# Rail transfer cart, 5 t, extra-low deck

**Who needs it and why**

Small steel and machine shops move dies and weldments between bays. Their forklifts block the aisles and their cranes don't reach both bays. They need a powered flat cart on floor rails, led by one person on foot.

**Targets**
- Carry 5 t on a clear deck of 5,000 x 1,200 mm. The load may stand on any one metre of its length, up to 200 mm off centre.
- Deck surface at most 230 mm above the rails, open for loading from both long sides and one end.
- At most 1,400 mm wide overall.
- At most 1,800 kg, so that a 2 t crane can lift it on to the track.
- Travel at 20 to 30 m/min, a walking pace.
- Six loaded runs an hour, each up to 80 m.
- Command by radio or plug-in pendant, with an emergency stop on the cart.
- Stop unaided when the supply fails, and within 0.5 m of meeting an end ramp.

**The site**
- Rails: 18 kg/m to GB/T 11264, 90 mm high, heads 40 mm wide and 930 mm apart. Their level may be 2 mm out.
- The rails carry 36 V AC between them. The cart takes its power there and must not short them.
- End ramps: 96 mm above the floor, 1 m long, 610 mm right of the track's centre.
- Anything fixed over the rail heads, or between the rails, stays 15 mm above their tops.
- Indoors, with dust and grinding grit.

**Volume, cost and maker**
- 30 carts a year, built to order.
- Build cost: aim for 12,000 euros.
- The maker is a steel fabricator. Its laser bed takes 3,000 x 1,500 mm, and its lathe 1,000 mm between centres.

**Design reasoning**

## What 5 t on one metre does

The cart will weigh about 1.5 t, so 6.5 t rolls. At 1.5% rolling resistance that takes 0.96 kN. A 10 s ramp to speed adds 0.25 kN, so the cart needs about 1.2 kN of pull.

The end axles stand 4,800 mm apart. With the load on the first metre, the drive axle carries about 50 kN, and 200 mm off centre puts 35 kN of that on one wheel. On the last metre the far axle carries about 54 kN and the drive axle almost nothing of the load. These two cases size the wheels and decide the drive.

## No room for a motor under the deck

A foot-mounted reducer with a 200 mm motor flange is 220 mm tall. Even a deck at the full 230 mm leaves only 205 mm, after 15 mm of clearance and 10 mm of plate. A geared motor on the axle's end fails on width: the bearing already reaches 617 mm from the centre, and the limit is 700.

So the drive stands above the deck line, on a 375 mm platform at one end, 300 mm above the rail. The deck drops to 205 mm and stays open on three sides. The height also allows 270 mm drive wheels there. Under the low deck the wheels are 160 mm.

A 1.2 kW, 1,500 rpm DC motor gives 7.6 N m. A 35:1 cycloidal reducer and a 15:24 double chain make 56:1. That gives 22.7 m/min and 7.6 x 56 x 0.85 / 0.135 = 2.68 kN, over twice the need. The reducer delivers about 7.6 x 35 x 0.88 = 234 N m against its rated 250.

## Grip when the load stands at the far end

With 5 t on the last metre, the drive axle carries 1.1 kN of load and about half the cart, 8.4 kN in all. At a friction of 0.15 it can pull 1.26 kN, which is no margin, and on greasy rails it slips. A second motor at the far end would need its own platform, just where the deck must be open.

One motor therefore drives both end axles. A torque limiter on the right drive axle turns a long 10B-1 chain to a countershaft behind the far wheels, and a short chain drives each of them. The teeth give 27:16, the same as 270:160, so all four treads run at one speed. As they wear apart, the limiter slips at 340 N m. The far pair then adds up to 340 / 0.135 = 2.5 kN, and the worst case has 3.8 kN of grip. The chain sees 340 / 0.0684 = 5.0 kN against 22.2 kN to break; its fatigue at that pull isn't worked out yet.

## Ten wheels on rails that are 2 mm out

Between its end axles the frame yields about 1 mm for each 7 kN at the middle. With every wheel rigid, a 2 mm hump there would lift 14 kN, nearly the whole empty cart, and the drive wheels would spin.

So only the end axles stand firm. The three middle pairs slide 7 mm in slotted pads, under springs of 13 N/mm that merely hold them on the rails. Once the frame has sagged 7 mm, their pins meet the slot ends and they carry.

## A frame 180 mm deep

Two box beams run along the rails with the wheels inside them, between 10 mm webs. Thirteen 120 x 50 x 5 channels tie the beams together under a 10 mm deck. A 20 mm deck could do with fewer channels, but it adds 470 kg and breaks the mass limit. The laser bed splits the deck into two plates and each web at 2,950 mm. All of it is S235, with laser-cut plates and sawn channels, MAG welded.

With the load centred on the middle metre the moment is about 61 kN m. At a wheel bay, deck and webs alone see 170 MPa at their lower edge, against 235 to yield. With the load 200 mm off centre, one beam takes 1.4 times its share of the load. Alone it would come close to yield, so it relies on the middle wheels reaching their stops. Its stress on those stops over a rail 2 mm low, and the fatigue of the bay's welds, must be worked out before release.

Four lugs of 20 mm plate carry the cart on the crane. Holes 16 mm inside the deck edge would bend the sling over that edge, which can cut it with 1.5 t in the air. With the hook at least 2 m above the deck, a shackle 60 mm long leans 20 mm inward, and half its 16 mm bow and a 20 mm sling take another 28 mm. The holes therefore stand 50 mm outside the edge. If two lugs carry everything, the slings pull each along the cart with up to 7 kN, which bends the plate with about 40 MPa at the deck edge.

## The driven wheelset

One axle through both wheels would be 1,260 mm long, too long for the lathe. Each wheel gets its own 444 mm C45 axle in two bought flange bearings. A cross shaft in two gear couplings joins the axles and takes up welding error between the beams. At the outer neck, 20 kN x 51 mm on 55 mm diameter gives 62 MPa.

The webs are slotted from below, so the wheelset lifts in whole. Four milled carriers then hold it, each with a pilot bearing in the top of its slot.

## Wheels on live rails

Steel wheels on a common frame would short the supply. Every tyre is therefore pressed on a phenolic laminate sleeve over a steel hub, and the drive wheels' bolts run in laminate bushes. The far sprockets sit on the hubs, inside the insulation. Tyres and drive wheels are sand cast in 42CrMo4, turned, and hardened on tread and flange.

## Supply, commands and stopping

Two sprung carbon shoes on each rail keep the supply alive over a joint. Far-end leads run in conduits through the channels to a junction box under the platform. The control box beside the hood holds bought modules: rectifier, capacitors, controller, contactors and radio receiver.

Key switch, stop button and motor thermal switch lie in series in the stop circuit. The spring brake closes whenever its current fails. Set to 3 N m, it holds 3 x 56 / 0.135 = 1.24 kN at the treads. The loaded cart's 467 J are then gone in 0.38 m. A roller lever at each end meets the site's ramp and cuts that direction.

## Covers without press tools

A press tool for the covers, at perhaps 10,000 euros, would add over 300 euros to each of a year's 30 carts. Covers, hood and box are laser cut, folded and welded instead. Bearings, couplings, chains and the motor unit are catalogue parts.

## Building and service

1. Weld the frame upside down on the deck plates, turn it over for the platform, and paint it.
2. Fit the idle wheels from below, then the junction box and the wheelset. Lock the bearing inserts last, so that none is strained.
3. Lower the geared motor, close its chain, jack up the base, pack it and bolt it down.
4. Fit the countershaft and draw it back to tighten the short chains. The idler then takes up the long one.
5. Fit collectors, switches, covers, control box, hood and beacon.

Each collector cover comes off with two screws.

## Check against the brief

- **5 t on any metre, 200 mm off centre:** to be tested. Grip holds by calculation. The off-centre load at mid-deck needs the frame's missing sums, then a load test.
- **Deck:** met, 5,000 x 1,200 mm, 205 mm above the rail (limit 230), open on three sides.
- **Width:** met, 1,364 mm of 1,400 over the lifting lugs.
- **Mass:** about 1,500 kg of 1,800 by estimate; to be weighed.
- **Speed:** met, 22.7 m/min at rated motor speed, within 20 to 30.
- **Duty:** met for the motor by calculation. Six 80 m runs take 21 minutes an hour, and rolling takes 0.96 x 0.379 / 0.85 = 0.43 kW of its 1.2 kW. The control box's heat is to be measured.
- **Commands:** met, with radio, plug-in pendant and a stop button on the cart. The hand transmitter is bought with its receiver and the pendant with its socket. Each has two hold-to-run buttons and a stop button; neither is drawn.
- **Stopping:** the brake alone takes 0.38 m of the 0.5 m. The 0.3 s left at speed must cover the rotor's inertia, switch, contactors and brake delay; to be added up, then tested. When the supply fails, the capacitors first hold the brake open for a moment, and that delay is to be measured too.
- **Rails:** 2 mm of error under the middle wheels is taken by their springs. Under an end wheel the frame has to twist, which is to be calculated and tested. Insulation is to be tested on every wheel.
- **Clearance over the rails:** met, 20 mm at the collectors, and 25 - 7 - 2 = 16 mm under the beams once the frame has sagged 7 mm over a rail 2 mm high. The limit is 15, so the treads may wear by 1 mm.
- **Dust:** sealed bearings and covered collectors; to be tested, also with grit across the wheels' insulation.
- **Cost:** not costed yet; quotes must show whether it meets 12,000 euros. The folded covers, single motor and catalogue parts serve it.

Weak spots still open:
- The outer drive bearing carries 20 kN of its 21 kN static rating. A rail 2 mm out can add to that, so it needs a stronger unit.
- The chain idler's bearing is as close, at an estimated 4.6 of 4.75 kN with the idler at the bottom of its slot. A larger one must replace it.
- The load's centre must stay 500 mm from the far end. The deck needs a mark there, which isn't in the model yet.
- The lifting lugs stand 82 mm out from the deck's long sides, just below its surface, where a shin can meet them. They must be made removable or guarded.

design.py (build123d, millimetres) builds the pieces and their assembly, and ends with product, the parts list, where each made piece names the folder of its shop programs. Its other words: bodies: what moves as one, the first standing still; joins: how the copies of a body hold; joints: a tree, each at 0 in the pose drawn; stops: copies that meet at the end of a range; loops: pins that close a linkage; couples: gears, screws, belts and cables; followers: pushed along until they touch; springs: their two ends; cables: drawn only; order: each copy with the way it comes from, and how far; show: about six seconds of the product at work; stands: false if it is held, hung or bolted down; mounted: what a wall, door or bench holds; carries: the load of its use; yearly: how many are made in a year; spec: the ratings, loads, sizes and flows of such a product; drives: what moves each axis; tools: tool points with their payload. Part 1 of 4:

FILE: design.py
"""Ultra-low transfer cart: 5 t on a 5000 x 1200 deck, fed with 36 V through its two rails.

x runs across the track, y from the drive end to the far end, z up from the floor.
"""

import math

from build123d import *


SIDES = (-1, 1)
BASE = (Align.CENTER, Align.CENTER, Align.MIN)
TOP = (Align.CENTER, Align.CENTER, Align.MAX)
FOOT = (Align.CENTER, Align.MIN)
CORNER = (Align.MIN, Align.MIN)
CUT = Mode.SUBTRACT
CLEAR = {3: 3.4, 4: 4.5, 5: 5.5, 6: 6.6, 8: 9, 10: 11, 12: 13.5, 14: 15.5, 16: 17.5}
PITCH = {3: 0.5, 4: 0.7, 5: 0.8, 6: 1, 8: 1.25, 10: 1.5, 12: 1.75, 14: 2}
WASHER = {6: (6.4, 12, 1.6), 8: (8.4, 16, 1.6), 10: (10.5, 20, 2), 12: (13, 24, 2.5), 14: (15, 28, 2.5), 16: (17, 30, 3)}
LOCK_WASHER = {6: (6.1, 11.8, 1.3), 10: (10.2, 18.1, 1.8), 12: (12.2, 21.1, 2.1), 14: (14.2, 24.1, 2.4)}  # DIN 128 A, drawn flat


def grid(dx, dy, x=0, y=0):
    """Four places, dx by dy apart, about (x, y)."""
    return [(x + i * dx / 2, y + j * dy / 2) for i in SIDES for j in SIDES]


def ring(d, count, start=0):
    """Places on a bolt circle."""
    turns = [math.radians(start + 360 * k / count) for k in range(count)]
    return [(d / 2 * math.cos(a), d / 2 * math.sin(a)) for a in turns]


def radial(r, z):
    """For a set screw that comes from -y, with its top at that radius."""
    return Pos(0, -r, z) * Rot(90, 0, 0)


# Track: 18 kg/m light rail to GB/T 11264
RAIL_H, RAIL_HEAD, RAIL_FOOT, RAIL_WEB = 90, 40, 80, 10
GAUGE = 930
RAIL_X = (GAUGE + RAIL_HEAD) / 2
RAIL_L, RAIL_START = 8000, -1800  # one length of a track that may be 80 m long

# Frame
PLATE = 10
WIDTH, DECK_L, PLATFORM_L = 1200, 5000, 375
SKIRT_Z, DECK_Z, PLATFORM_Z = RAIL_H + 25, RAIL_H + 205, RAIL_H + 300
UNDER_DECK, UNDER_PLATFORM = DECK_Z - PLATE, PLATFORM_Z - PLATE
OVERHANG = 3
RISER_Y = PLATFORM_L - PLATE
FAR_Y = PLATFORM_L + DECK_L - OVERHANG
DECK_HALF = (DECK_L + PLATE) / 2  # two plates, butt welded, to fit the laser's table
WEB_JOINT = 2950
OUTER_X = 550
INNER_X = 385
BAY_W = OUTER_X - INNER_X - 2 * PLATE
ARCH_TOP, ARCH_BOTTOM, ARCH_H = 540, 734, 132
GUSSET_W, GUSSET_H, GUSSET_CUT = 48, 108, (18, 36)
LUG_T, LUG_R, LUG_HOLE, LUG_OUT, LUG_DROP, LUG_H = 20, 32, 26, 100, 32, 165
LUG_YS = [PLATFORM_L + DECK_L / 2 + s * 1855 for s in SIDES]
BEAM_H, BEAM_W, BEAM_WALL = 120, 50, 5  # channel section
BEAM_Z = UNDER_DECK - BEAM_H / 2
CONDUIT_X, CONDUIT_D, CONDUIT_WALL = 356, 22, 1.5
CONDUIT_Y = RISER_Y - 5
CONDUIT_L = FAR_Y - PLATE - CONDUIT_Y
CONDUIT_HOLE = CONDUIT_D + 1
CONDUIT_Z = BEAM_Z - (CONDUIT_HOLE - CONDUIT_D) / 2  # it lies on the bottoms of its holes
LEAD_X, LEAD_Y, LEAD_Z = 422, 50, 305  # way for the drive end's collector leads
LEAD_CLIP_SCREWS = [(-120, 30), (-20, 30)]
DRAIN, RELIEF = 20, 16  # a relief hole takes a bolt's tip behind a tapped pad

# Idle wheels
IDLE_YS = [1350 + 1210 * k for k in range(4)]
RIB_HALF = 125
BAY_HALF = 150
GUSSET_YS = sorted([RISER_Y + PLATE / 2, 770, *(y + s * RIB_HALF for y in IDLE_YS for s in SIDES),
                    *((a + b) / 2 for a, b in zip(IDLE_YS, IDLE_YS[1:]))])
DIAPHRAGM_YS = [RISER_Y + PLATE / 2, *(y + s * BAY_HALF for y in IDLE_YS for s in SIDES)]
BOTTOM_L = IDLE_YS[1] - IDLE_YS[0] - 2 * BAY_HALF + PLATE
SHORT_BOTTOM_L = IDLE_YS[0] - BAY_HALF + PLATE / 2 - RISER_Y
IDLE_D = 160
FLANGE_H, FLANGE_T, TREAD_W, SIDE_PLAY = 15, 15, 55, 5
WHEEL_W = FLANGE_T + TREAD_W
WHEEL_X = GAUGE / 2 - SIDE_PLAY - FLANGE_T
IDLE_Z = RAIL_H + IDLE_D / 2
PAD_L, PAD_H, PAD_T = 190, 150, 15
TYRE_BORE, IDLE_HUB_D, IDLE_COLLAR_D, IDLE_COLLAR_T, IDLE_RIM_D, IDLE_SLEEVE_T = 120, 100, 130, 6, 138, 4
# Tyre and hub press the sleeve with 14 MPa, twice the peak of the greatest wheel load. That closes the hub by up to 0.03, so its seats are
# finish-bored to N7 in the pressed wheel; the outer rings then shrink by 0.013, which the bearings' C3 clearance takes.
IDLE_PRESS, BEARING_PRESS, SEAT_STOCK = 0.05, 0.02, 0.5
# With 5 t on the last metre and 200 off centre, a far wheel carries 37 kN and its outer bearing 21 kN, against a static rating of 36 kN.
BEARING_BORE, BEARING_D, BEARING_W, BEARING_SHOULDER = 40, 80, 30.2, 72  # 3208-2RS C3
PIN_D, PIN_PLAY, PIN_HEAD_D, PIN_HEAD_T, PIN_HOLE = 50, 0.25, 85, 8, 52
SPACER_L, LONG_SPACER_L, SPACER_D, SPACER_BORE = 33, 50, PIN_D - PIN_PLAY, 40.5
IDLE_HUB_X, BEARING_SPAN, HUB_NOSE = INNER_X + LONG_SPACER_L, 2 * BEARING_W + SPACER_L, 2
IDLE_HUB_L = BEARING_SPAN + HUB_NOSE
IDLE_FLOAT = 0.5  # the inner bearing locates the wheel; the outer one stands clear of its shoulder, so the end screw can't load the balls
OUTER_SEAT_L = BEARING_W + HUB_NOSE + IDLE_FLOAT
GROOVE_Z, GROOVE_D, GROOVE_W, CIRCLIP_T = IDLE_COLLAR_T + 2 * IDLE_SLEEVE_T + WHEEL_W, 96.5, 3.15, 3  # DIN 471 100 x 3
TYRE_PAD_BORE = 100.5
PIN_X = INNER_X - PAD_T + 1
PIN_SEAT, PIN_SHOULDER = IDLE_HUB_X - PIN_X - 2, IDLE_HUB_X + BEARING_SPAN - PIN_X
PIN_NECK = OUTER_X + PAD_T + 2 - PIN_X
PIN_FIT = BEARING_BORE - 0.02  # g6, for rings that stand still under their load
PIN_TAP, PIN_LEAD = 30, 2
END_WASHER_D, END_WASHER_T = 60, 12

# The cart stands on its drive axle and its far pair, and both are driven, so the load presses on driven wheels wherever it stands. Soft springs
# only keep the middle wheels down on the rails; their pins meet the slots' ends and carry once the frame has sagged 7 mm, as it does under
# 5 t at mid-deck. The load's centre must stay between the end axles, 500 or more from the deck's far end.
SPRUNG_YS, WHEEL_RISE = IDLE_YS[:-1], 7
SADDLE_T, SADDLE_R, SADDLE_H, SADDLE_PLAY, SADDLE_WINDOW = 6, 8, 112, 1, (107, 174, 16)
SADDLE_W, SADDLE_L, SADDLE_Z = BAY_W - 2 * SADDLE_PLAY, 2 * BAY_HALF - PLATE - 6, SKIRT_Z + 3
SADDLE_X = INNER_X + PLATE + SADDLE_PLAY
SEAT_D, SEAT_H, SEAT_PILOT_D, SEAT_PILOT_H, SEAT_Y = 44, 20, 23, 12, 110
COIL_D, COIL_WIRE, COIL_TURNS, COIL_PRELOAD = 32, 4, 9, 5  # 13 N a mm
COIL_Z = SADDLE_Z + SADDLE_T + SEAT_H
COIL_L = UNDER_DECK - SEAT_H - COIL_Z

# Driven wheelset: each wheel on a stepped axle of its own between two bearings, and a cross shaft in two gear couplings between the axles
AXLE_Y, AXLE_D, AXLE_TIP = 180, 45, 630
AXLE_PLAY, AXLE_CHAMFER = 0.02, 1  # h7 for the bearing inserts
CENTRE_HOLE, CENTRE_CONE, CENTRE_DEPTH, CENTRE_ANGLE = 4, 8.5, 8, 60  # DIN 332 A
WHEEL_D = 270
AXLE_Z = RAIL_H + WHEEL_D / 2
AXLE_SLOT = 60  # the wheelset drops out downward
AXLE_PAD, AXLE_PAD_T, CARRIER, CARRIER_R, CARRIER_T, CARRIER_PITCH = 200, 12, 175, 12, 15, 135
CARRIER_BOLTS = grid(CARRIER_PITCH, CARRIER_PITCH)
PILOT_D, PILOT_PLAY, PILOT_H, CARRIER_BORE, CARRIER_SEAT = 90, 0.1, 5, 70, 13  # the carrier's pilot bears in the top of its pad's slot
UNIT_D, UNIT_PCD, UNIT_SPIGOT, UNIT_BOSS_H, UNIT_RING_D, UNIT_RING_END, UNIT_RING_L = 160, 132, 105, 26, 58, 40, 49  # UCFC209
UNIT_BOLTS = ring(UNIT_PCD, 4)
UNIT_SCREW_Z = 34
WHEEL_BORE, WHEEL_PCD, WHEEL_TAP, SLEEVE_PRESS = 116, 150, 25, 0.1
WHEEL_BOLTS = ring(WHEEL_PCD, 6)
DISH_IN, DISH_OUT, DISH_DEPTH = 70, 108, 20
HUB_D, HUB_FLANGE_D, HUB_FLANGE_T, HUB_BOSS_D, HUB_BOSS_L, SLEEVE_T = 100, 190, 16, 90, 3, 6
# With 5 t on the first metre and 200 off centre, a drive wheel carries 35 kN and its outer bearing 20 kN, against a static rating of 21 kN.
# The axle then bends with 53 MPa at the hub's face, 62 at the neck and 51 at the journal: half of what each of these notches bears for good.
HUB_BORE, HUB_PRESS, HUB_LEAD = 65, 0.05, 2.5  # H7/s6
HUB_L = HUB_BOSS_L + HUB_FLANGE_T + SLEEVE_T + WHEEL_W
HUB_X = WHEEL_X + WHEEL_W - HUB_L
AXLE_NECK_D, AXLE_COLLAR_D, AXLE_COLLAR_L, NECK_R, SEAT_R, JOURNAL_R = 55, 78, 15, 4, 2, 1.5
LEAD_IN_L, LEAD_IN_PLAY = 21, 0.2  # the hub slides over this and on to its key before it grips
# The inner bearing locates the axle, by its shoulder. The outer one slides on its journal as far as the welded bay asks, and is locked last;
# the couplings' teeth take up the width between the bays.
BEARING_FLOAT, INSERT_CHAMFER = 4, 2
INSERT_BACK = AXLE_PAD_T + CARRIER_T + UNIT_RING_END - UNIT_RING_L  # from a web to the inner ring of its bearing
INNER_SHOULDER, OUTER_SHOULDER = INNER_X - INSERT_BACK, OUTER_X + INSERT_BACK - BEARING_FLOAT
COUPLING_X, COUPLING_D, COUPLING_L, COUPLING_HUB_D, COUPLING_HUB_L, COUPLING_GAP, COUPLING_SCREW = 182, 105, 72, 69, 50, 8, 45
AXLE_END = COUPLING_X + COUPLING_GAP / 2  # one axle through both wheels wouldn't go on the lathe
CROSS_D, CROSS_L = 50, 2 * COUPLING_X - COUPLING_GAP
# The wheel bolts take 50 N m: 22 kN each, 26 MPa on the laminate, and by friction 1500 N m a wheel against the 320 that the reducer's peak gives.
BUSH_D, BUSH_PLAY, BUSH_L, BUSH_BORE, BUSH_RIM_D, BUSH_RIM_T = 17, 0.2, HUB_FLANGE_T - 0.5, 12.5, 38, 4
WIDE_WASHER = (13, 37, 3)  # ISO 7093
KEY_W, KEY_H, KEY_SINK, SPROCKET_KEY_L, COUPLING_KEY_L = 14, 9, 5.5, 50, 40  # DIN 6885 A
WHEEL_KEY_W, WHEEL_KEY_H, WHEEL_KEY_SINK, WHEEL_KEY_L = 18, 11, 7, 100  # DIN 6885 A
KEY_FLOOR, WHEEL_KEY_FLOOR = AXLE_D / 2 - KEY_SINK, HUB_BORE / 2 - WHEEL_KEY_SINK
KEYWAY_TOP, WHEEL_KEYWAY_TOP = KEY_FLOOR + KEY_H + 0.3, WHEEL_KEY_FLOOR + WHEEL_KEY_H + 0.4
WHEEL_KEY_X = HUB_X + HUB_L + LEAD_IN_L - NECK_R - WHEEL_KEY_L / 2
AXLE_KEY_X, CROSS_KEY_X = AXLE_END + COUPLING_HUB_L / 2, (CROSS_L - COUPLING_HUB_L) / 2

# Chain drive, ISO 606 10B-2, and the geared brake motor
CHAIN_P, ROLLER_D, CHAIN_INSIDE, ROW_PITCH, TOOTH_T, LINKS = 15.875, 10.16, 9.65, 16.59, 9, 58
SMALL_TEETH, LARGE_TEETH, SPROCKET_L, CHAIN_X = 15, 24, 50, -286
SMALL_HUB_D, LARGE_HUB_D, TOOTH_W = 59, 85, ROW_PITCH + TOOTH_T
SPROCKET_KEY_X = CHAIN_X - TOOTH_W / 2 + SPROCKET_L / 2
CHAIN_WINDOW = (46, 132)
GUARD_W, GUARD_R, GUARD_T, GUARD_FLANGE, GUARD_BORE, GUARD_GAP = 67, 74, 2, 22, 50, 0.5
GUARD_X, GUARD_H = CHAIN_X - 25 + GUARD_W / 2, UNDER_PLATFORM - AXLE_Z
GUARD_HOLES = [(s * 12, -GUARD_R - GUARD_T - 12) for s in SIDES]
RATIO, MOTOR_RPM, MOTOR_NM, EFFICIENCY = 35, 1500, 7.6, 0.85
FEET_L, BASE_W, BASE_T, CENTRE_H, FEET_T = 130, 270, 15, 120, 16
PACKER_W, PACKER_T, PACKER_SLOT, SHIM_T, JACK_CLEAR = 40, 3, 14, 1, 1
PACK_T = PACKER_T + SHIM_T
MOTOR_Z = PLATFORM_Z + PACK_T + BASE_T + CENTRE_H
REDUCER_X, REDUCER_L, OUTPUT_D, OUTPUT_L = -265, 135, 35, 60
FEET_X, FEET_SPAN = REDUCER_X + REDUCER_L - FEET_L / 2, 236
FEET_BOLTS = grid(90, FEET_SPAN)
BASE_X, BASE_L, BASE_FORK = -185, 310, (78, 140)
BASE_FEET = [(FEET_X - BASE_X + x, y) for x, y in FEET_BOLTS]
BASE_JACKS, BASE_BOLTS = grid(235, FEET_SPAN, 17.5), grid(235, FEET_SPAN, -17.5)
B5_D, B5_PCD, B5_SPIGOT, B5_T, MOTOR_SHAFT_D = 200, 165, 130, 12, 24  # IEC flange FF165
B5_BOLTS = ring(B5_PCD, 4, 45)
MOTOR_D, MOTOR_L, FIN_H, TAIL_L, COWL_L = 136, 205, 7, 90, 94
RELEASE_Z = 30  # pivot of the brake's hand release
MOTOR_X = REDUCER_X + REDUCER_L
TERMINAL_BOX = (102, 150)  # behind the motor's axis, and along it from the flange

# Drive of the far pair, ISO 606 10B-1: a long chain from a torque limiter on the right axle to a countershaft behind the far wheels, and a short
# chain from there to each wheel's hub. The teeth of limiter and wheel sprocket are as the wheels' diameters, so all four treads run alike;
# as they wear apart, the limiter slips.
LIMITER_TEETH, COUNTER_TEETH, WHEEL_TEETH, IDLER_TEETH, TOOTH_TIP = 27, 14, 16, 14, 3.4
LONG_CHAIN_X, WHEEL_CHAIN_X = 290, 409.5
LIMITER_D, LIMITER_L, LIMITER_FLANGE, LIMITER_HUB_D, LIMITER_SCREW = 115, 68, 15, 69, 61
COUNTER_Y, COUNTER_D, COUNTER_L = IDLE_YS[-1] + 262, 30, 900
COUNTER_HUB_D, COUNTER_HUB_L, COUNTER_KEY_W, COUNTER_KEY_H, COUNTER_KEY_FLOOR = 52, 40, 8, 7, COUNTER_D / 2 - 4  # DIN 6885 A
COUNTER_SCREW_Z = 28
OVAL_D, OVAL_L, OVAL_PITCH, OVAL_T, OVAL_H, OVAL_RING_D, OVAL_RING_END, OVAL_RING_L, OVAL_SCREW_Z = 80, 148, 117, 13, 31, 44.6, 40.2, 38.1, 35  # UCFL206
OVAL_BOLTS = [(s * OVAL_PITCH / 2, 0) for s in SIDES]
# The countershaft's bearings slide back in their slots to take up all three chains; the idler then slides down to draw the long one taut.
COUNTER_TRAVEL, COUNTER_SLACK, IDLER_TRAVEL = 16, 2, 24
IDLER_Y, IDLER_Z, IDLER_BORE, IDLER_RING_D, IDLER_W = 305, 241, 16.2, 26, 18.3
IDLER_BRACKET_L, IDLER_BRACKET_SNIPE, IDLER_LEAD_Z = 85, 40, 355
IDLER_BRACKET_X = LONG_CHAIN_X - IDLER_W / 2 - 2 * WASHER[16][2]
# Each run of the long chain lies in a greased tube, the upper one through the cross beams and the lower one under them.
TUBE_D, TUBE_WALL, TUBE_HOLE, TUBE_DROP = 45, 2, 46, 19
TUBE_Y, TUBE_L = GUSSET_YS[1] - PLATE, GUSSET_YS[-1] - GUSSET_YS[1] + 1.5 * PLATE
TUBE_ZS = (BEAM_Z - TUBE_DROP - (TUBE_HOLE - TUBE_D) / 2, BEAM_Z - (BEAM_H + TUBE_D) / 2)
CHAIN_NOTCH = (32, 100)
SPROCKET_FLANGE_D, SPROCKET_FLANGE_T, SPROCKET_NECK_D, SPROCKET_BORE, SPROCKET_RELIEF = 140, 11, 62, 52, (84, 1)
REGISTER_H, REGISTER_PLAY, REGISTER_R, SPROCKET_NECK_R, SPROCKET_SINK = 3, 0.1, 0.5, 2, (11, 6.4)
WHEEL_SPROCKET_L = IDLE_HUB_X - WHEEL_CHAIN_X + TOOTH_T / 2
SPROCKET_BOLTS = ring(112, 6)
GAP_R, GAP_ANGLE, FLANK_R, FLANK_ANGLE, TOOTH_LEAD = 5.2, 130, 24, 18, (5, 1.5)  # tooth form to ISO 606

# Current collectors and their covers
INSULATOR_W, INSULATOR_H, INSULATOR_T, INSULATOR_TAP = 136, 90, 25, 17
HOLDER_Z, HOLDER_W, HOLDER_H, HOLDER_T, HOLDER_ROOF, POCKET_R = RAIL_H + 20, 80, 83, 55, 8, 11
INSULATOR_BOLTS, HOLDER_BOLTS = grid(112, 50, 0, INSULATOR_H / 2), grid(65, 46, 0, 41)
TERMINAL_Y = 52
BRUSH_W, BRUSH_T, BRUSH_H, BRUSH_PLAY, BRUSH_LIFT, BRUSH_WEAR = 50, 48, 60, 0.2, 5, 10
BRUSH_BEVEL = BRUSH_WEAR + 3  # worn out, the shoe still climbs a rail joint
BRUSH_OUT = INSULATOR_T + BRUSH_T / 2
STEM_H = HOLDER_Z + HOLDER_H + BRUSH_WEAR + 10 - RAIL_H
SPRING_D, SPRING_WIRE, SPRING_COILS, SPRING_FREE = 20, 1.6, 7, 60
SPRING_L = HOLDER_Z + HOLDER_H - HOLDER_ROOF - RAIL_H - BRUSH_H
COVER_L = 178
COVER_T = 3
FRONT_COVER, FAR_COVER = (200, 225), (260, 135)
COVER_NOTCH = (45, 68)
ANGLE, ANGLE_T, ANGLE_HOLE_UP, ANGLE_HOLE_IN = 30, 3, 17, 35
ANGLE_NOTCH = 26
FILM_T, FRONT_FILM, FAR_FILM = 0.4, (192, 218), (200, 128)
SWITCH_X, SWITCH_Z, SWITCH_W, SWITCH_T, LEVER_BAR = 576, RAIL_H + 56, 28, 26, 94
ELBOW_Z, ELBOW_L = 90, 30
LEVER_L = 50  # the bar is slid out in its clamp on site, so that a wide ramp, 96 high, passes under the covers and swings it 35 degrees
SWITCH_BOLTS = [(-10.5, 19), (10.5, 75)]  # ME-8108: 21 x 56

# Hood and beacon
HOOD_W, HOOD_L, HOOD_H, HOOD_T, HOOD_LEFT = 555, 345, 300, 3, -380
HOOD_X = HOOD_LEFT + HOOD_W / 2
HOOD_HOLE_IN = 47
# At full load the fan draws some 25 l/s through the hood's right side, and takes 510 W out through gap and slots at 17 K.
INTAKE_D, HOOD_GAP = 100, (120, 47)
VENT_L, VENT_W = 190, 10
VENTS = [(20 * k - 15, 155) for k in range(5)]
LABEL_W, LABEL_H, LABEL_T, LABEL_PITCH, LABEL_Z = 150, 96, 1, 153, 240
LABEL_RIVETS, RIVET_HOLE = grid(LABEL_W - 12, LABEL_H - 12), 3.1
HOOD_RIVETS = [(s * LABEL_PITCH / 2 + x, LABEL_Z + y) for s in SIDES for x, y in LABEL_RIVETS]
CLIP_Z, CLIP_DROP = 50, 12
CLIP_SCREWS = [(k * 265, CLIP_Z) for k in (-1, 0, 1)]
BEACON_X, BEACON_Y, BEACON_UP, BEACON_D, BEACON_BASE_L, BEACON_L = -490, 305, 80, 90, 32, 140
BRACKET_H, BRACKET_T = 120, 5
BEACON_BOLTS = ring(60, 3, 90)
GROMMET_HOLE, GROMMET_BORE, GROMMET_D = 28, 22, 34
GROMMETS = [(300, 340), (250, 340), (200, 340), (MOTOR_X + TERMINAL_BOX[1], AXLE_Y + TERMINAL_BOX[0])]
JUNCTION_X, JUNCTION_Y, JUNCTION_W, JUNCTION_L, JUNCTION_H, JUNCTION_LID = 190, 85, 180, 120, 80, 15
JUNCTION_EARS = [(s * (JUNCTION_W / 2 + 8), 35) for s in SIDES]
ENTRY_DROP, ENTRY_L = 45, 22
# Glands of the junction box: the way that each points, its place along that wall, and its width across flats
ENTRIES = {
    "far left lead": ((0, 1), -75, 20), "beacon": ((0, 1), -45, 15), "control": ((0, 1), -15, 20), "far limit": ((0, 1), 15, 15),
    "far right lead": ((0, 1), 39, 20), "supply": ((0, 1), 69, 27),
    "right lead": ((1, 0), -35, 20), "limit": ((1, 0), -5, 15), "left lead": ((-1, 0), -35, 20),
}

# Control box
BOX_W, BOX_L, BOX_H, BOX_T, LID_H, LID_GAP = 400, 300, 200, 1.5, 16, 3
BOX_X, FOLD_GAP = (WIDTH - BOX_W) / 2, 0.2
RIM_Z = BOX_H - LID_H - LID_GAP
WALL_H = RIM_Z - BOX_T
WINDOW_X, WINDOW_W, WINDOW_L = -7, 330, 250
COLLAR_H, COLLAR_T, COLLAR_R, COLLAR_GAP, SEAL_T = 12, 3, 7.5, 0.2, 8
COLLAR_W, COLLAR_L = WINDOW_W + COLLAR_T, WINDOW_L + COLLAR_T
PANEL_Z, PANEL_HOLE, PANEL_XS = 140, 22.5, (-120, -40, 40)  # 22 mm panel devices to IEC 60947-5-1
METER_X, METER_D, SOCKET_Z, SOCKET_D, LEGEND_T = 120, 52, 80, 20, 1.5
SOCKET_BOLTS = grid(24, 24)
GLAND_XS, GLAND_Z, GLAND_D, GLAND_L = (42, -35, -112), 50, 25, 26
LOCK_X, LOCK_D, LOCK_FLATS = -157, 19, 16
CAM_Z, CAM_T = WALL_H - BOX_H, 4
HINGE_X, HINGE_Z, HINGE_Y, LID_OPEN = BOX_W / 2 - 6, BOX_H - 10, 95, 105
STAY_FOOT, STAY_HEAD, STAY_W, STAY_T, STAY_PIN = Vector(-330, -22), Vector(-90, -2), 16, 3, 5  # pivots, from the hinge
STAY_RIVETS = (40, 70)
STAY_L = (STAY_HEAD - STAY_FOOT).length
STAY_STROKE = (STAY_HEAD.rotate(Axis.Z, -LID_OPEN) - STAY_FOOT).length - STAY_L
# Rectifier and controller lose 90 W at full load. They lie in heat paste on the aluminium plate, and that on the floor and the platform,
# which carry it off: about 85 C at the rectifier's base. The capacitors stand at the plate's other end.
MOUNT_W, MOUNT_L, MOUNT_T = 320, 240, 8
MOUNT_BOLTS = grid(280, 220)
BOX_BOLTS = [(WINDOW_X + x, y) for x, y in MOUNT_BOLTS]
MOUNT_Z = BOX_T + MOUNT_T
EAR_T = 4
# Middle on the mounting plate, then width, length and height of each bought module
MODULES = {
    "Terminal strip": ((-20, 96), (200, 40, 54)),
    "Fuse holder": ((118, 70), (28, 70, 60)),
    "Control fuse": ((34, 48), (28, 28, 44)),
    "Rectifier": ((121, -44), (54, 94, 33)),
    "Capacitor bank": ((-105, -49), (106, 106, 114)),
    "Main contactor": ((-18, 48), (50, 52, 70)),
    "Controller": ((-4, -50), (90, 116, 50)),
    "Reversing contactor": ((-108, 48), (80, 52, 70)),
    "Converter": ((70, 22), (42, 74, 32)),
    "Radio receiver": ((62, -74), (30, 64, 70)),
    "Stop relay": ((126, 19), (44, 28, 50)),
}
ENDWISE = ("Control fuse", "Capacitor bank", "Controller", "Converter", "Radio receiver")  # their ears lie along y
CAN_D, CAN_PITCH, CAN_CLAMP = 51, 53, 15  # the bank's four capacitors


def ears(module):
    """The two screw places of a module, about its middle."""
    w, length, _ = MODULES[module][1]
    return [(0, s * (length / 2 + 6)) if module in ENDWISE else (s * (w / 2 + 6), 0) for s in SIDES]


def end_plate_taps(cover):
    """Tapped holes of an end plate by thread size, as (x, z)."""
    w, h = cover
    return {
        4: [(SWITCH_X + x, SWITCH_Z + y) for x, y in SWITCH_BOLTS],
        6: [(s * x, SKIRT_Z + h + ANGLE_HOLE_UP) for s in SIDES for x in (WIDTH / 2 - ANGLE_HOLE_IN, WIDTH / 2 - w + ANGLE_HOLE_IN)],
        8: [(s * RAIL_X + x, HOLDER_Z + y) for s in SIDES for x, y in INSULATOR_BOLTS],
    }


HOOD_SCREWS = [*((HOOD_LEFT - ANGLE_HOLE_UP, y) for y in (HOOD_HOLE_IN, HOOD_L - HOOD_HOLE_IN)),
               *((x, HOOD_L + ANGLE_HOLE_UP) for x in (HOOD_LEFT + HOOD_HOLE_IN, HOOD_LEFT + HOOD_W - HOOD_HOLE_IN))]
GUARD_SCREWS = [(GUARD_X + x, AXLE_Y + s * (GUARD_GAP - y)) for s in SIDES for x, y in GUARD_HOLES]
BOX_SCREWS = [(BOX_X + x, BOX_L / 2 + y) for x, y in BOX_BOLTS]
JUNCTION_SCREWS = [(JUNCTION_X + x, JUNCTION_Y + y) for x, y in JUNCTION_EARS]
BASE_SCREWS = [(BASE_X + x, AXLE_Y + y) for x, y in BASE_BOLTS]
PLATFORM_TAPS = {4: LEAD_CLIP_SCREWS, 5: JUNCTION_SCREWS, 6: HOOD_SCREWS + BOX_SCREWS + GUARD_SCREWS, 12: BASE_SCREWS}
MODULE_SCREWS = [(at[0] + x, at[1] + y) for name, (at, _) in MODULES.items() for x, y in ears(name)]


# ---------------------------------------------------------------- frame

def make_deck_plate():
    with BuildPart() as plate:
        with BuildSketch():
            Rectangle(DECK_HALF, WIDTH)
        extrude(amount=PLATE)
    return plate.part


def pin_slot(width):
    """The way of a sprung wheel's pin, upward from where it is drawn."""
    with BuildSketch() as slot:
        with Locations((0, WHEEL_RISE / 2)):
            SlotCenterToCenter(WHEEL_RISE, width, rotation=90)
    return slot.sketch


def make_front_web(lead_hole=False):
    """Side of a box beam, which rises to the platform's cheek; x along the cart, y the height."""
    with BuildPart() as web:
        with BuildSketch():
            Polygon((PLATE, SKIRT_Z), (WEB_JOINT, SKIRT_Z), (WEB_JOINT, UNDER_DECK), (RISER_Y, UNDER_DECK),
                    (RISER_Y, UNDER_PLATFORM), (PLATE, UNDER_PLATFORM), align=None)
            with Locations((AXLE_Y, SKIRT_Z)):
                SlotCenterToCenter(2 * (AXLE_Z - SKIRT_Z), AXLE_SLOT, rotation=90, mode=CUT)
            with Locations(*[(AXLE_Y + y, AXLE_Z + z) for y, z in CARRIER_BOLTS]):
                Circle(RELIEF / 2, mode=CUT)
            with Locations(*[(y, IDLE_Z) for y in SPRUNG_YS[:2]]):
                add(pin_slot(PIN_HOLE), mode=CUT)
            if lead_hole:
                with Locations((LEAD_Y, LEAD_Z)):
                    Circle(GROMMET_HOLE / 2, mode=CUT)
        extrude(amount=PLATE)
    return web.part


def make_inner_web():
    return make_front_web(lead_hole=True)


def make_rear_web(inner=False):
    with BuildPart() as web:
        with BuildSketch():
            Rectangle(FAR_Y - PLATE - WEB_JOINT, UNDER_DECK - SKIRT_Z, align=CORNER)
            with Locations((SPRUNG_YS[-1] - WEB_JOINT, IDLE_Z - SKIRT_Z)):
                add(pin_slot(PIN_HOLE), mode=CUT)
            with Locations((IDLE_YS[-1] - WEB_JOINT, IDLE_Z - SKIRT_Z)):
                Circle(PIN_HOLE / 2, mode=CUT)
            if inner:
                middle = COUNTER_Y - COUNTER_SLACK + COUNTER_TRAVEL / 2
                with Locations(*[(y - WEB_JOINT, 0) for y in (IDLE_YS[-1], middle)]):
                    SlotCenterToCenter(2 * (IDLE_Z - SKIRT_Z), PIN_HOLE, rotation=90, mode=CUT)
                with Locations(*[(middle - WEB_JOINT + y, IDLE_Z - SKIRT_Z) for y, _ in OVAL_BOLTS]):
                    SlotCenterToCenter(COUNTER_TRAVEL, CLEAR[14], mode=CUT)
        extrude(amount=PLATE)
    return web.part


def make_inner_rear_web():
    """Slotted from below for the far wheel's spacer and for the countershaft."""
    return make_rear_web(inner=True)


def make_diaphragm(notch=False):
    with BuildPart() as plate:
        with BuildSketch():
            Rectangle(BAY_W, UNDER_DECK - SKIRT_Z - PLATE, align=FOOT)
            if notch:
                with Locations((-BAY_W / 2, 0)):
                    RectangleRounded(2 * CHAIN_NOTCH[0], 2 * CHAIN_NOTCH[1], 8, mode=CUT)
        extrude(amount=PLATE)
    return plate.part


def make_notched_diaphragm():
    """Lets a far wheel's chain pass along the inner web."""
    return make_diaphragm(notch=True)


def make_bottom_plate(length=BOTTOM_L):
    with BuildPart() as plate:
        with BuildSketch():
            Rectangle(length, BAY_W)
            Circle(DRAIN / 2, mode=CUT)
        extrude(amount=PLATE)
    return plate.part


def make_short_bottom_plate():
    return make_bottom_plate(SHORT_BOTTOM_L)


def make_cross_beam():
    """y points down. It has the chain tube's hole at both ends, so that its flanges may point either way."""
    with BuildPart() as beam:
        with BuildSketch(Plane.YZ):
            Rectangle(BEAM_H, BEAM_W, align=FOOT)
            with Locations((0, BEAM_WALL)):
                Rectangle(BEAM_H - 2 * BEAM_WALL, BEAM_W, align=FOOT, mode=CUT)
        extrude(amount=INNER_X, both=True)
        with Locations(*[(s * CONDUIT_X, 0) for s in SIDES]):
            Hole(CONDUIT_HOLE / 2)
        with Locations(*[(s * LONG_CHAIN_X, TUBE_DROP) for s in SIDES]):
            Hole(TUBE_HOLE / 2)
    return beam.part


def make_conduit():
    with BuildPart() as tube:
        with BuildSketch():
            Circle(CONDUIT_D / 2)
            Circle(CONDUIT_D / 2 - CONDUIT_WALL, mode=CUT)
        extrude(amount=CONDUIT_L)
    return tube.part


def make_chain_tube():
    """Carries and guards one run of the long chain; its mouths are dressed round."""
    with BuildPart() as tube:
        with BuildSketch():
            Circle(TUBE_D / 2)
            Circle(TUBE_D / 2 - TUBE_WALL, mode=CUT)
        extrude(amount=TUBE_L)
    return tube.part


def make_idler_bracket():
    """x along the cart, y the height. Its grommet holds the leads from the right conduit clear of the chain."""
    with BuildPart() as bracket:
        with BuildSketch() as outline:
            with Locations((RISER_Y, UNDER_PLATFORM)):
                Rectangle(IDLER_BRACKET_L, UNDER_PLATFORM - UNDER_DECK + BEAM_H, align=(Align.MAX, Align.MAX))
            fillet(outline.vertices().group_by(Axis.Y)[0].sort_by(Axis.X)[0], 20)
            chamfer(outline.vertices().group_by(Axis.Y)[-1].sort_by(Axis.X)[-1], IDLER_BRACKET_SNIPE)
            with Locations((IDLER_Y, IDLER_Z)):
                SlotCenterToCenter(IDLER_TRAVEL, CLEAR[16], rotation=90, mode=CUT)
            with Locations((IDLER_Y, IDLER_LEAD_Z)):
                Circle(GROMMET_HOLE / 2, mode=CUT)
        extrude(amount=PLATE)
    return bracket.part


def make_drive_end_plate():
    with BuildPart() as plate:
        with BuildSketch():
            with Locations((0, SKIRT_Z)):
                Rectangle(WIDTH, UNDER_PLATFORM - SKIRT_Z, align=FOOT)
                Polygon((-ARCH_BOTTOM / 2, 0), (ARCH_BOTTOM / 2, 0), (ARCH_TOP / 2, ARCH_H), (-ARCH_TOP / 2, ARCH_H), align=None, mode=CUT)
            with Locations(*[(s * LEAD_X, LEAD_Z) for s in SIDES]):
                Circle(GROMMET_HOLE / 2, mode=CUT)
        extrude(amount=PLATE)
        for size, places in end_plate_taps(FRONT_COVER).items():
            with Locations(*places):
                Hole(size / 2)
    return plate.part


def make_far_end_plate():
    with BuildPart() as plate:
        with BuildSketch():
            with Locations((0, SKIRT_Z)):
                Rectangle(WIDTH, UNDER_DECK - SKIRT_Z, align=FOOT)
            with Locations(*[(s * CONDUIT_X, CONDUIT_Z) for s in SIDES]):
                Circle(CONDUIT_D / 2 - CONDUIT_WALL, mode=CUT)
        extrude(amount=PLATE)
        for size, places in end_plate_taps(FAR_COVER).items():
            with Locations(*places):
                Hole(size / 2)
    return plate.part


def make_riser():
    with BuildPart() as plate:
        with BuildSketch():
            Rectangle(WIDTH, UNDER_PLATFORM - DECK_Z, align=FOOT)
        extrude(amount=PLATE)
    return plate.part


def make_platform():
    with BuildPart() as plate:
        with BuildSketch():
            with Locations((0, -OVERHANG)):
                Rectangle(WIDTH, PLATFORM_L + OVERHANG, align=FOOT)
            with Locations((CHAIN_X, AXLE_Y)):
                RectangleRounded(*CHAIN_WINDOW, 8, mode=CUT)
            with Locations(*GROMMETS):
                Circle(GROMMET_HOLE / 2, mode=CUT)
            with Locations(*VENTS):
                SlotOverall(VENT_L, VENT_W, rotation=90, mode=CUT)
        extrude(amount=PLATE)
        for size, places in PLATFORM_TAPS.items():
            with Locations(*places):
                Hole(size / 2)
    return plate.part


def make_gusset():
    """x outward from the web, y from the deck's underside."""
    with BuildPart() as gusset:
        with BuildSketch():
            Polygon((0, 0), (0, -GUSSET_H), (GUSSET_W - GUSSET_CUT[0], -GUSSET_H), (GUSSET_W, GUSSET_CUT[1] - GUSSET_H), (GUSSET_W, 0), align=None)
        extrude(amount=PLATE)
    return gusset.part


def make_lifting_lug():
    """Its hole stands outside the deck's edge, so that shackle and sling hang clear; its foot pulls on the web where the bottom plate holds it."""
    nose = LUG_OUT + LUG_R
    with BuildPart() as lug:
        with BuildSketch() as outline:
            Polygon((0, 0), (0, -LUG_H), (12, -LUG_H), (nose, -LUG_DROP - 18), (nose, 0), align=None)
            fillet(outline.vertices().group_by(Axis.X)[-1], LUG_R)
            with Locations((LUG_OUT, -LUG_DROP)):
                Circle(LUG_HOLE / 2, mode=CUT)
        extrude(amount=LUG_T)
    return lug.part


def pad_outline():
    with BuildSketch() as outline:
        with Locations((0, SKIRT_Z - IDLE_Z)):
            RectangleRounded(PAD_L, PAD_H, 5, align=FOOT)
    return outline.sketch


def make_outer_pad(bore=PIN_D):
    with BuildPart() as pad:
        extrude(pad_outline(), PAD_T)
        with Locations((0, 0, PAD_T)):
            CounterSinkHole(bore / 2, bore / 2 + 1, counter_sink_angle=90)
    return pad.part


def make_inner_pad():
    return make_outer_pad(BEARING_BORE)


def make_guide_pad():
    """A sprung wheel's pin slides in its greased slot, whose ends are the stops."""
    with BuildPart() as pad:
        extrude(pad_outline(), PAD_T)
        extrude(pin_slot(PIN_D), PAD_T, mode=CUT)
        chamfer(pad.faces().sort_by(Axis.Z)[-1].inner_wires()[0].edges(), 1)
    return pad.part


def make_axle_pad(slot=PILOT_D):
    with BuildPart() as pad:
        with BuildSketch():
            RectangleRounded(AXLE_PAD, AXLE_PAD, 12)
            with Locations((0, -AXLE_PAD / 2)):
                SlotCenterToCenter(AXLE_PAD, slot, rotation=90, mode=CUT)
        extrude(amount=AXLE_PAD_T)
        with Locations(*CARRIER_BOLTS):
            Hole(12 / 2)
    return pad.part


def make_motor_base():
    """Reaches under the geared motor's centre of mass. Four jack screws raise it to take up the chain; packers and shims are slid under both
    edges, the jack screws are backed off, and four bolts clamp it solid."""
    with BuildPart() as base:
        with BuildSketch():
            RectangleRounded(BASE_L, BASE_W, 8)
            with Locations((-BASE_L / 2, 0)):
                RectangleRounded(2 * BASE_FORK[0], BASE_FORK[1], 8, mode=CUT)
            with Locations(*BASE_BOLTS):
                Circle(CLEAR[12] / 2, mode=CUT)
        extrude(amount=BASE_T)
        with Locations(*BASE_FEET, *BASE_JACKS):
            Hole(12 / 2)
    return base.part


def make_base_packer(thickness=PACKER_T):
    """Lies under the whole edge of the motor's base; its slots open inward, so that it slides in round the slackened screws."""
    with BuildPart() as packer:
        with BuildSketch():
            with Locations((0, (BASE_W - PACKER_W) / 2)):
                RectangleRounded(BASE_L, PACKER_W, 5)
            with Locations(*[(x, y - PACKER_W / 2) for x, y in BASE_BOLTS + BASE_JACKS if y > 0]):
                SlotCenterToCenter(PACKER_W, PACKER_SLOT, rotation=90, mode=CUT)
        extrude(amount=thickness)
    return packer.part


def make_base_shim():
    """More of them are added as the chain wears."""
    return make_base_packer(SHIM_T)


def make_guard_band():
    """Rim of one half of the chain guard, about the axle; its flange is screwed under the platform."""
    r, top = GUARD_R + GUARD_T / 2, GUARD_H - GUARD_T / 2
    with BuildPart() as band:
        with BuildSketch(Plane.YZ):
            with BuildLine():
                CenterArc((0, 0), r, 180, 90)
                FilletPolyline((-r, 0), (-r, top), (-GUARD_R - GUARD_T - GUARD_FLANGE, top), radius=1.5 * GUARD_T)
            trace(line_width=GUARD_T)
        extrude(amount=GUARD_W / 2, both=True)
        with Locations(*GUARD_HOLES):
            Hole(CLEAR[6] / 2)
    return band.part


def make_guard_side():
    with BuildPart() as side:
        with BuildSketch():
            Circle(GUARD_R)
            Rectangle(GUARD_R, 2 * GUARD_R, align=(Align.MAX, Align.CENTER), mode=Mode.INTERSECT)
            Rectangle(GUARD_R, GUARD_H, align=(Align.MAX, Align.MIN))
            Circle(GUARD_BORE / 2, mode=CUT)
        extrude(amount=GUARD_T)
    return side.part


def make_beacon_bracket():
    with BuildPart() as bracket:
        with BuildSketch() as outline:
            with Locations((0, -BEACON_UP)):
                Rectangle(BEACON_D, BRACKET_H, align=FOOT)
            fillet(outline.vertices().group_by(Axis.Y)[-1], 10)
            with Locations(*BEACON_BOLTS):
                Circle(CLEAR[5] / 2, mode=CUT)
        extrude(amount=BRACKET_T)
    return bracket.part


# ---------------------------------------------------------------- wheels

def wheel_outline(d):
    """Flange and tread of a wheel as (radius, z), from its back on z = 0 to its face."""
    r, rim = d / 2, d / 2 + FLANGE_H
    return [(rim - 1, 0), (rim, 1), (rim, FLANGE_T - 5), (rim - 3, FLANGE_T - 2), (r + 2, FLANGE_T), (r, FLANGE_T + 2), (r, WHEEL_W - 3), (r - 3, WHEEL_W)]

def wheel_section(d, bore):
    with BuildSketch(Plane.XZ) as section:
        Polygon((bore / 2 + 1, 0), *wheel_outline(d), (bore / 2 + 1, WHEEL_W), (bore / 2, WHEEL_W - 1), (bore / 2, 1), align=None)
    return section.sketch


def make_idle_tyre():
    with BuildPart() as tyre:
        revolve(wheel_section(IDLE_D, TYRE_BORE), Axis.Z)
    return tyre.part


def make_idle_sleeve():
    """Insulates the tyre from its hub."""
    with BuildPart() as sleeve:
        Cylinder(IDLE_RIM_D / 2, IDLE_SLEEVE_T, align=BASE)
        Cylinder((TYRE_BORE + IDLE_PRESS) / 2, IDLE_SLEEVE_T + WHEEL_W, align=BASE)
        chamfer(sleeve.edges().sort_by(Axis.Z)[-1], 1)
        with Locations(Plane.YX):
            CounterSinkHole(IDLE_HUB_D / 2, IDLE_HUB_D / 2 + 1, counter_sink_angle=90)
    return sleeve.part


def make_idle_hub():
    """All hubs are alike; on the far pair, the collar centres and carries a sprocket."""
    with BuildPart() as hub:
        Cylinder((IDLE_COLLAR_D - REGISTER_PLAY) / 2, IDLE_COLLAR_T, align=BASE)
        chamfer(hub.edges().sort_by(Axis.Z)[0], REGISTER_R)
        with Locations(*SPROCKET_BOLTS):
            Hole(6 / 2)
        Cylinder((IDLE_HUB_D + IDLE_PRESS) / 2, IDLE_HUB_L, align=BASE)
        chamfer(hub.edges().sort_by(Axis.Z)[-1], 1)
        Hole(BEARING_SHOULDER / 2)
        for end, depth in ((Plane.YX, BEARING_W), (Plane.XY.offset(IDLE_HUB_L), OUTER_SEAT_L)):
            with Locations(end):
                CounterSinkHole((BEARING_D - BEARING_PRESS) / 2, BEARING_D / 2 + 1, depth, 90)
        with BuildSketch(Plane.XY.offset(GROOVE_Z)):
            Circle(IDLE_COLLAR_D / 2)
            Circle(GROOVE_D / 2, mode=CUT)
        extrude(amount=GROOVE_W, mode=CUT)
    return hub.part


def tooth_gap():
    """The gap between two teeth about its roller, open toward +x."""
    seat = Vector(-GAP_R, 0).rotate(Axis.Z, -GAP_ANGLE / 2)
    with BuildSketch() as gap:
        with BuildLine():
            ThreePointArc((seat.X, -seat.Y), (-GAP_R, 0), seat)
            flank = JernArc(seat, seat.rotate(Axis.Z, -90), FLANK_R, FLANK_ANGLE)
            mirror(flank, about=Plane.XZ)
            Line(flank @ 1, ((flank @ 1).X, -(flank @ 1).Y))
        make_face()
    return gap.sketch


def make_wheel_sprocket():
    """Screwed to a far wheel's hub, inside the insulation, and runs clear round the spacer; z from the hub's collar toward the cart's middle."""
    r, neck, bore, collar, rim = pitch_radius(WHEEL_TEETH), SPROCKET_NECK_D / 2, SPROCKET_BORE / 2, IDLE_COLLAR_D / 2, SPROCKET_FLANGE_D / 2
    tip, back, (lead, side) = r + TOOTH_TIP, WHEEL_SPROCKET_L - TOOTH_T, TOOTH_LEAD
    relief, depth, gap = SPROCKET_RELIEF[0] / 2, SPROCKET_RELIEF[1], tooth_gap()
    with BuildPart() as sprocket:
        with BuildSketch(Plane.XZ) as section:
            Polygon((bore, depth), (relief, depth), (relief, 0), (collar, 0), (collar, 0.5 - REGISTER_H), (collar + 0.5, -REGISTER_H), (rim, -REGISTER_H),
                    (rim, SPROCKET_FLANGE_T), (neck, SPROCKET_FLANGE_T), (neck, back), (tip - lead, back), (tip, back + side),
                    (tip, WHEEL_SPROCKET_L - side), (tip - lead, WHEEL_SPROCKET_L), (bore, WHEEL_SPROCKET_L), align=None)
            fillet([section.vertices().sort_by_distance(corner)[0] for corner in ((relief, depth), (collar, 0))], REGISTER_R)
            fillet(section.vertices().filter_by_position(Axis.X, neck - 1, neck + 1), SPROCKET_NECK_R)
        revolve(axis=Axis.Z)
        with BuildSketch(Plane.XY.offset(back)):
            with PolarLocations(r, WHEEL_TEETH):
                add(gap)
        extrude(amount=TOOTH_T, mode=CUT)
        with Locations(*[(x, y, SPROCKET_FLANGE_T) for x, y in SPROCKET_BOLTS]):
            CounterBoreHole(CLEAR[6] / 2, SPROCKET_SINK[0] / 2, SPROCKET_SINK[1])
        floors = sprocket.faces().filter_by(Plane.XY).filter_by_position(Axis.Z, depth + 1, SPROCKET_FLANGE_T - 1)
        fillet([floor.outer_wire().edge() for floor in floors], REGISTER_R)
    return sprocket.part


def make_tyre_pad():
    """Lies between tyre and circlip, so that the tyre can't creep off its sleeve."""
    with BuildPart() as pad:
        Cylinder(IDLE_RIM_D / 2, IDLE_SLEEVE_T, align=BASE)
        Hole(TYRE_PAD_BORE / 2)
    return pad.part


def make_spacer(length=SPACER_L):
    with BuildPart() as spacer:
        Cylinder(SPACER_D / 2, length, align=BASE)
        Hole(SPACER_BORE / 2)
        chamfer(spacer.edges().filter_by(GeomType.CIRCLE), 0.5)
    return spacer.part


def make_long_spacer():
    return make_spacer(length=LONG_SPACER_L)


def make_saddle():
    """A channel that hangs on a wheel's pin, and carries a spring before and behind the wheel; x outward, its underside on z = 0."""
    with BuildPart() as saddle:
        for inset, mode in ((0, Mode.ADD), (SADDLE_T, CUT)):
            with BuildSketch(Plane.XZ) as section:
                with Locations((0, inset)):
                    Rectangle(SADDLE_W - 2 * inset, SADDLE_H, align=FOOT)
                fillet(section.vertices().group_by(Axis.Y)[0], SADDLE_R + SADDLE_T - inset)
            extrude(amount=SADDLE_L / 2, both=True, mode=mode)
        with Locations((SADDLE_W / 2, 0, 0)):
            Box(*SADDLE_WINDOW, align=(Align.MAX, Align.CENTER, Align.MIN), mode=CUT)
        for side, d in zip(SIDES, (BEARING_BORE, PIN_D)):
            with Locations(Plane((side * SADDLE_W / 2, 0, IDLE_Z - SADDLE_Z), z_dir=(side, 0, 0))):
                Hole(d / 2, SADDLE_T)
    return saddle.part


def make_spring_seat():
    with BuildPart() as seat:
        Cylinder(SEAT_D / 2, SEAT_H, align=BASE)
        Cylinder(SEAT_PILOT_D / 2, SEAT_H + SEAT_PILOT_H, align=BASE)
        chamfer(seat.edges().sort_by(Axis.Z)[-1], 2)
    return seat.part


def make_wheel_spring():
    with BuildPart() as spring:
        Cylinder(COIL_D / 2, COIL_L, align=BASE)
        Hole(COIL_D / 2 - COIL_WIRE)
    return spring.part


def make_wheel_pin():
    """Stands still: its shoulder and the end screw clamp inner rings and spacers to the saddle, or at the far pair to the inner pad."""
    with BuildPart() as pin:
        Cylinder((BEARING_BORE - PIN_PLAY) / 2, PIN_SEAT, align=BASE)
        with Locations((0, 0, PIN_SEAT)):
            Cone((BEARING_BORE - PIN_PLAY) / 2, PIN_FIT / 2, PIN_LEAD, align=TOP)
        for d, start, end in ((PIN_FIT, PIN_SEAT, PIN_SHOULDER), (PIN_D - PIN_PLAY, PIN_SHOULDER, PIN_NECK), (PIN_HEAD_D, PIN_NECK, PIN_NECK + PIN_HEAD_T)):
            with Locations((0, 0, start)):
                Cylinder(d / 2, end - start, align=BASE)
        rims = pin.edges().filter_by(GeomType.CIRCLE).sort_by(Axis.Z)
        chamfer([rims[0], rims[-1]], 1)
        with Locations(Plane.YX):
            Hole(12 / 2, PIN_TAP)
    return pin.part


def make_end_washer():
    with BuildPart() as washer:
        with BuildSketch():
            Circle(END_WASHER_D / 2)
            Circle(CLEAR[12] / 2, mode=CUT)
        extrude(amount=END_WASHER_T)
    return washer.part


def make_drive_wheel():
    with BuildPart() as wheel:
        revolve(wheel_section(WHEEL_D, WHEEL_BORE), Axis.Z)
        revolve(dish_section(), Axis.Z, mode=CUT)
        with Locations(Plane.YX):
            with Locations(*[(y, x) for x, y in WHEEL_BOLTS]):
                Hole(12 / 2, WHEEL_TAP)
    return wheel.part


def dish_section(above=10):
    """The cast hollow between a drive wheel's hub and rim, with its draft."""
    floor, top, draft = WHEEL_W - DISH_DEPTH, WHEEL_W + above, (DISH_DEPTH + above) / 5
    with BuildSketch(Plane.XZ) as section:
        Polygon((DISH_IN + 4, floor), (DISH_OUT - 4, floor), (DISH_OUT - 4 + draft, top), (DISH_IN + 4 - draft, top), align=None)
        fillet(section.vertices().group_by(Axis.Y)[0], 8)
    return section.sketch


def make_drive_sleeve():
    """Sleeve and pad that insulate a drive wheel from its hub."""
    with BuildPart() as sleeve:
        Cylinder(HUB_FLANGE_D / 2, SLEEVE_T, align=BASE)
        Cylinder((WHEEL_BORE + SLEEVE_PRESS) / 2, SLEEVE_T + WHEEL_W, align=BASE)
        chamfer(sleeve.edges().sort_by(Axis.Z)[-1], 1)
        with Locations(Plane.YX):
            CounterSinkHole(HUB_D / 2, HUB_D / 2 + 1, counter_sink_angle=90)
        with Locations(*WHEEL_BOLTS):
            Hole(BUSH_BORE / 2)
    return sleeve.part


def make_drive_hub():
    with BuildPart() as hub:
        Cylinder(HUB_BOSS_D / 2, HUB_BOSS_L, align=BASE)
        with Locations((0, 0, HUB_BOSS_L)):
            Cylinder(HUB_FLANGE_D / 2, HUB_FLANGE_T, align=BASE)
            Cylinder((HUB_D + SLEEVE_PRESS) / 2, HUB_L - HUB_BOSS_L, align=BASE)
        Hole(HUB_BORE / 2)
        rims = hub.edges().filter_by(GeomType.CIRCLE).group_by(Axis.Z)
        chamfer(rims[0] + rims[-1], 1)
        with Locations(Plane.YX):
            CounterSinkHole(HUB_BORE / 2, HUB_BORE / 2 + HUB_LEAD, counter_sink_angle=90)
        with BuildSketch():
            Rectangle(WHEEL_KEYWAY_TOP, WHEEL_KEY_W, align=(Align.MIN, Align.CENTER))
        extrude(amount=HUB_L, mode=CUT)
        with Locations(*WHEEL_BOLTS):
            Hole(BUSH_D / 2)
    return hub.part


def make_bolt_bush():
    """Keeps a wheel bolt, which is live, off the hub."""
    with BuildPart() as bush:
        Cylinder(BUSH_RIM_D / 2, BUSH_RIM_T, align=BASE)
        Cylinder((BUSH_D - BUSH_PLAY) / 2, BUSH_L, align=TOP)
        chamfer(bush.edges().sort_by(Axis.Z)[0], 0.5)
        Hole(BUSH_BORE / 2)
    return bush.part


JOURNAL_D, WHEEL_SEAT_D, LEAD_IN_D = AXLE_D - AXLE_PLAY, HUB_BORE + HUB_PRESS, HUB_BORE - LEAD_IN_PLAY
# An axle's outline from each end to its collar, as diameter, distance from the cart's middle, and the radius in that corner
AXLE_INSIDE = [
    (JOURNAL_D - 2 * AXLE_CHAMFER, AXLE_END, 0), (JOURNAL_D, AXLE_END + AXLE_CHAMFER, 0), (JOURNAL_D, INNER_SHOULDER, JOURNAL_R),
    (AXLE_NECK_D, INNER_SHOULDER, 0), (AXLE_NECK_D, HUB_X - AXLE_COLLAR_L, NECK_R), (AXLE_COLLAR_D, HUB_X - AXLE_COLLAR_L, 0),
]
AXLE_OUTSIDE = [
    (JOURNAL_D - 2 * AXLE_CHAMFER, AXLE_TIP, 0), (JOURNAL_D, AXLE_TIP - AXLE_CHAMFER, 0), (JOURNAL_D, OUTER_SHOULDER, SEAT_R),
    (AXLE_NECK_D, OUTER_SHOULDER, 0), (AXLE_NECK_D, HUB_X + HUB_L + LEAD_IN_L, NECK_R), (LEAD_IN_D, HUB_X + HUB_L + LEAD_IN_L, 0),
    (LEAD_IN_D, HUB_X + HUB_L + 2, 0), (WHEEL_SEAT_D, HUB_X + HUB_L, 0), (WHEEL_SEAT_D, HUB_X, SEAT_R), (AXLE_COLLAR_D, HUB_X, 0),
]
# Keyways as middle, length, width and the height of the floor over the axis
AXLE_KEYWAYS = [(AXLE_KEY_X, COUPLING_KEY_L, KEY_W, KEY_FLOOR), (-SPROCKET_KEY_X, SPROCKET_KEY_L, KEY_W, KEY_FLOOR),
                (WHEEL_KEY_X, WHEEL_KEY_L, WHEEL_KEY_W, WHEEL_KEY_FLOOR)]
CROSS_KEYWAYS = [(s * CROSS_KEY_X, COUPLING_KEY_L, KEY_W, KEY_FLOOR) for s in SIDES]


def keyway(middle, length, width, floor):
    with BuildSketch(Plane.XY.offset(floor)) as slot:
        with Locations((middle, 0)):
            SlotOverall(length, width)
    return slot.sketch


def make_axle():
    """x from the cart's middle. Both axles are alike: the left one carries the sprocket, and the right one the torque limiter."""
    outline = AXLE_INSIDE + AXLE_OUTSIDE[::-1]
    with BuildPart() as axle:
        with BuildSketch() as section:
            Polygon((AXLE_TIP, 0), *[(x, d / 2) for d, x, _ in outline[::-1]], (AXLE_END, 0), align=None)
            for d, x, r in outline:
                if r:
                    fillet(section.vertices().sort_by_distance((x, d / 2, 0))[0], r)
        revolve(axis=Axis.X)
        for sizes in AXLE_KEYWAYS:
            extrude(keyway(*sizes), WHEEL_KEY_H, mode=CUT)
        with Locations(*[Plane((x, 0, 0), z_dir=(s, 0, 0)) for s, x in zip(SIDES, (AXLE_END, AXLE_TIP))]):
            CounterSinkHole(CENTRE_HOLE / 2, CENTRE_CONE / 2, CENTRE_DEPTH, CENTRE_ANGLE)
            with Locations((0, 0, -CENTRE_DEPTH)):
                Cone(0, CENTRE_HOLE / 2, 0.3 * CENTRE_HOLE, align=TOP, mode=CUT)
    return axle.part


def make_cross_shaft():
    """Takes the drive from the left axle to the right one; the couplings' hubs stop on its shoulders."""
    with BuildPart() as shaft:
        for d, half in ((JOURNAL_D, CROSS_L / 2), (CROSS_D, CROSS_L / 2 - COUPLING_HUB_L)):
            with BuildSketch(Plane.YZ):
                Circle(d / 2)
            extrude(amount=half, both=True)
        rims = shaft.edges().filter_by(GeomType.CIRCLE).sort_by(Axis.X)
        chamfer([rims[0], rims[-1]], AXLE_CHAMFER)
        for sizes in CROSS_KEYWAYS:
            extrude(keyway(*sizes), KEY_H, mode=CUT)
    return shaft.part


def make_bearing_carrier():
    with BuildPart() as carrier:
        with BuildSketch():
            RectangleRounded(CARRIER, CARRIER, CARRIER_R)
        extrude(amount=CARRIER_T)
        Cylinder((PILOT_D - PILOT_PLAY) / 2, PILOT_H, align=TOP)
        chamfer(carrier.edges().sort_by(Axis.Z)[0], 0.5)
        with Locations((0, 0, CARRIER_T)):
            CounterBoreHole(CARRIER_BORE / 2, UNIT_SPIGOT / 2, CARRIER_SEAT)
        chamfer(carrier.faces().sort_by(Axis.Z)[-1].inner_wires()[0].edges(), 0.5)
        with Locations(*CARRIER_BOLTS):
            Hole(CLEAR[12] / 2)
        with Locations(*UNIT_BOLTS):
            Hole(14 / 2)
    return carrier.part


# ---------------------------------------------------------------- collectors

def make_insulator():
    with BuildPart() as plate:
        Box(INSULATOR_W, INSULATOR_H, INSULATOR_T, align=(Align.CENTER, Align.MIN, Align.MIN))
        with Locations(Plane.XY.offset(INSULATOR_T)):
            with Locations(*INSULATOR_BOLTS):
                Hole(CLEAR[8] / 2)
            with Locations(*HOLDER_BOLTS):
                Hole(6 / 2, INSULATOR_TAP)
    return plate.part


def make_brush_holder():
    """Three walls and the roof of the brush's guide; the insulator is the fourth wall. y is up."""
    with BuildPart() as holder:
        Box(HOLDER_W, HOLDER_H, HOLDER_T, align=(Align.CENTER, Align.MIN, Align.MIN))
        with BuildSketch():
            RectangleRounded(BRUSH_W, 2 * (HOLDER_H - HOLDER_ROOF), POCKET_R)
        extrude(amount=BRUSH_T, mode=CUT)
        with Locations(*HOLDER_BOLTS):
            Hole(CLEAR[6] / 2)
        with Locations((0, TERMINAL_Y)):
            Hole(6 / 2)
        with Locations(Plane((0, HOLDER_H, BRUSH_T / 2), z_dir=(0, 1, 0))):
            Hole(CLEAR[6] / 2, HOLDER_ROOF)
    return holder.part


def make_brush_spring():
    with BuildPart() as spring:
        Cylinder(SPRING_D / 2, SPRING_L, align=BASE)
        Hole(SPRING_D / 2 - SPRING_WIRE)
    return spring.part


def knee(length, height, radius, plane):
    """A rectangle to the left of the origin, with its upper left corner rounded."""
    with BuildSketch(plane) as outline:
        Rectangle(length, height, align=(Align.MAX, Align.MIN))
        fillet(outline.vertices().group_by(Axis.Y)[-1].sort_by(Axis.X)[0], radius)
    return outline.sketch


def make_fold(width, height, length, thick):
    """Face and top of a casing in one fold; the top ends on y = 0."""
    with BuildPart() as fold:
        extrude(knee(length, height, 2 * thick, Plane.YZ), width / 2, both=True)
        extrude(knee(length - thick, height - thick, thick, Plane.YZ), width / 2, both=True, mode=CUT)
    return fold.part
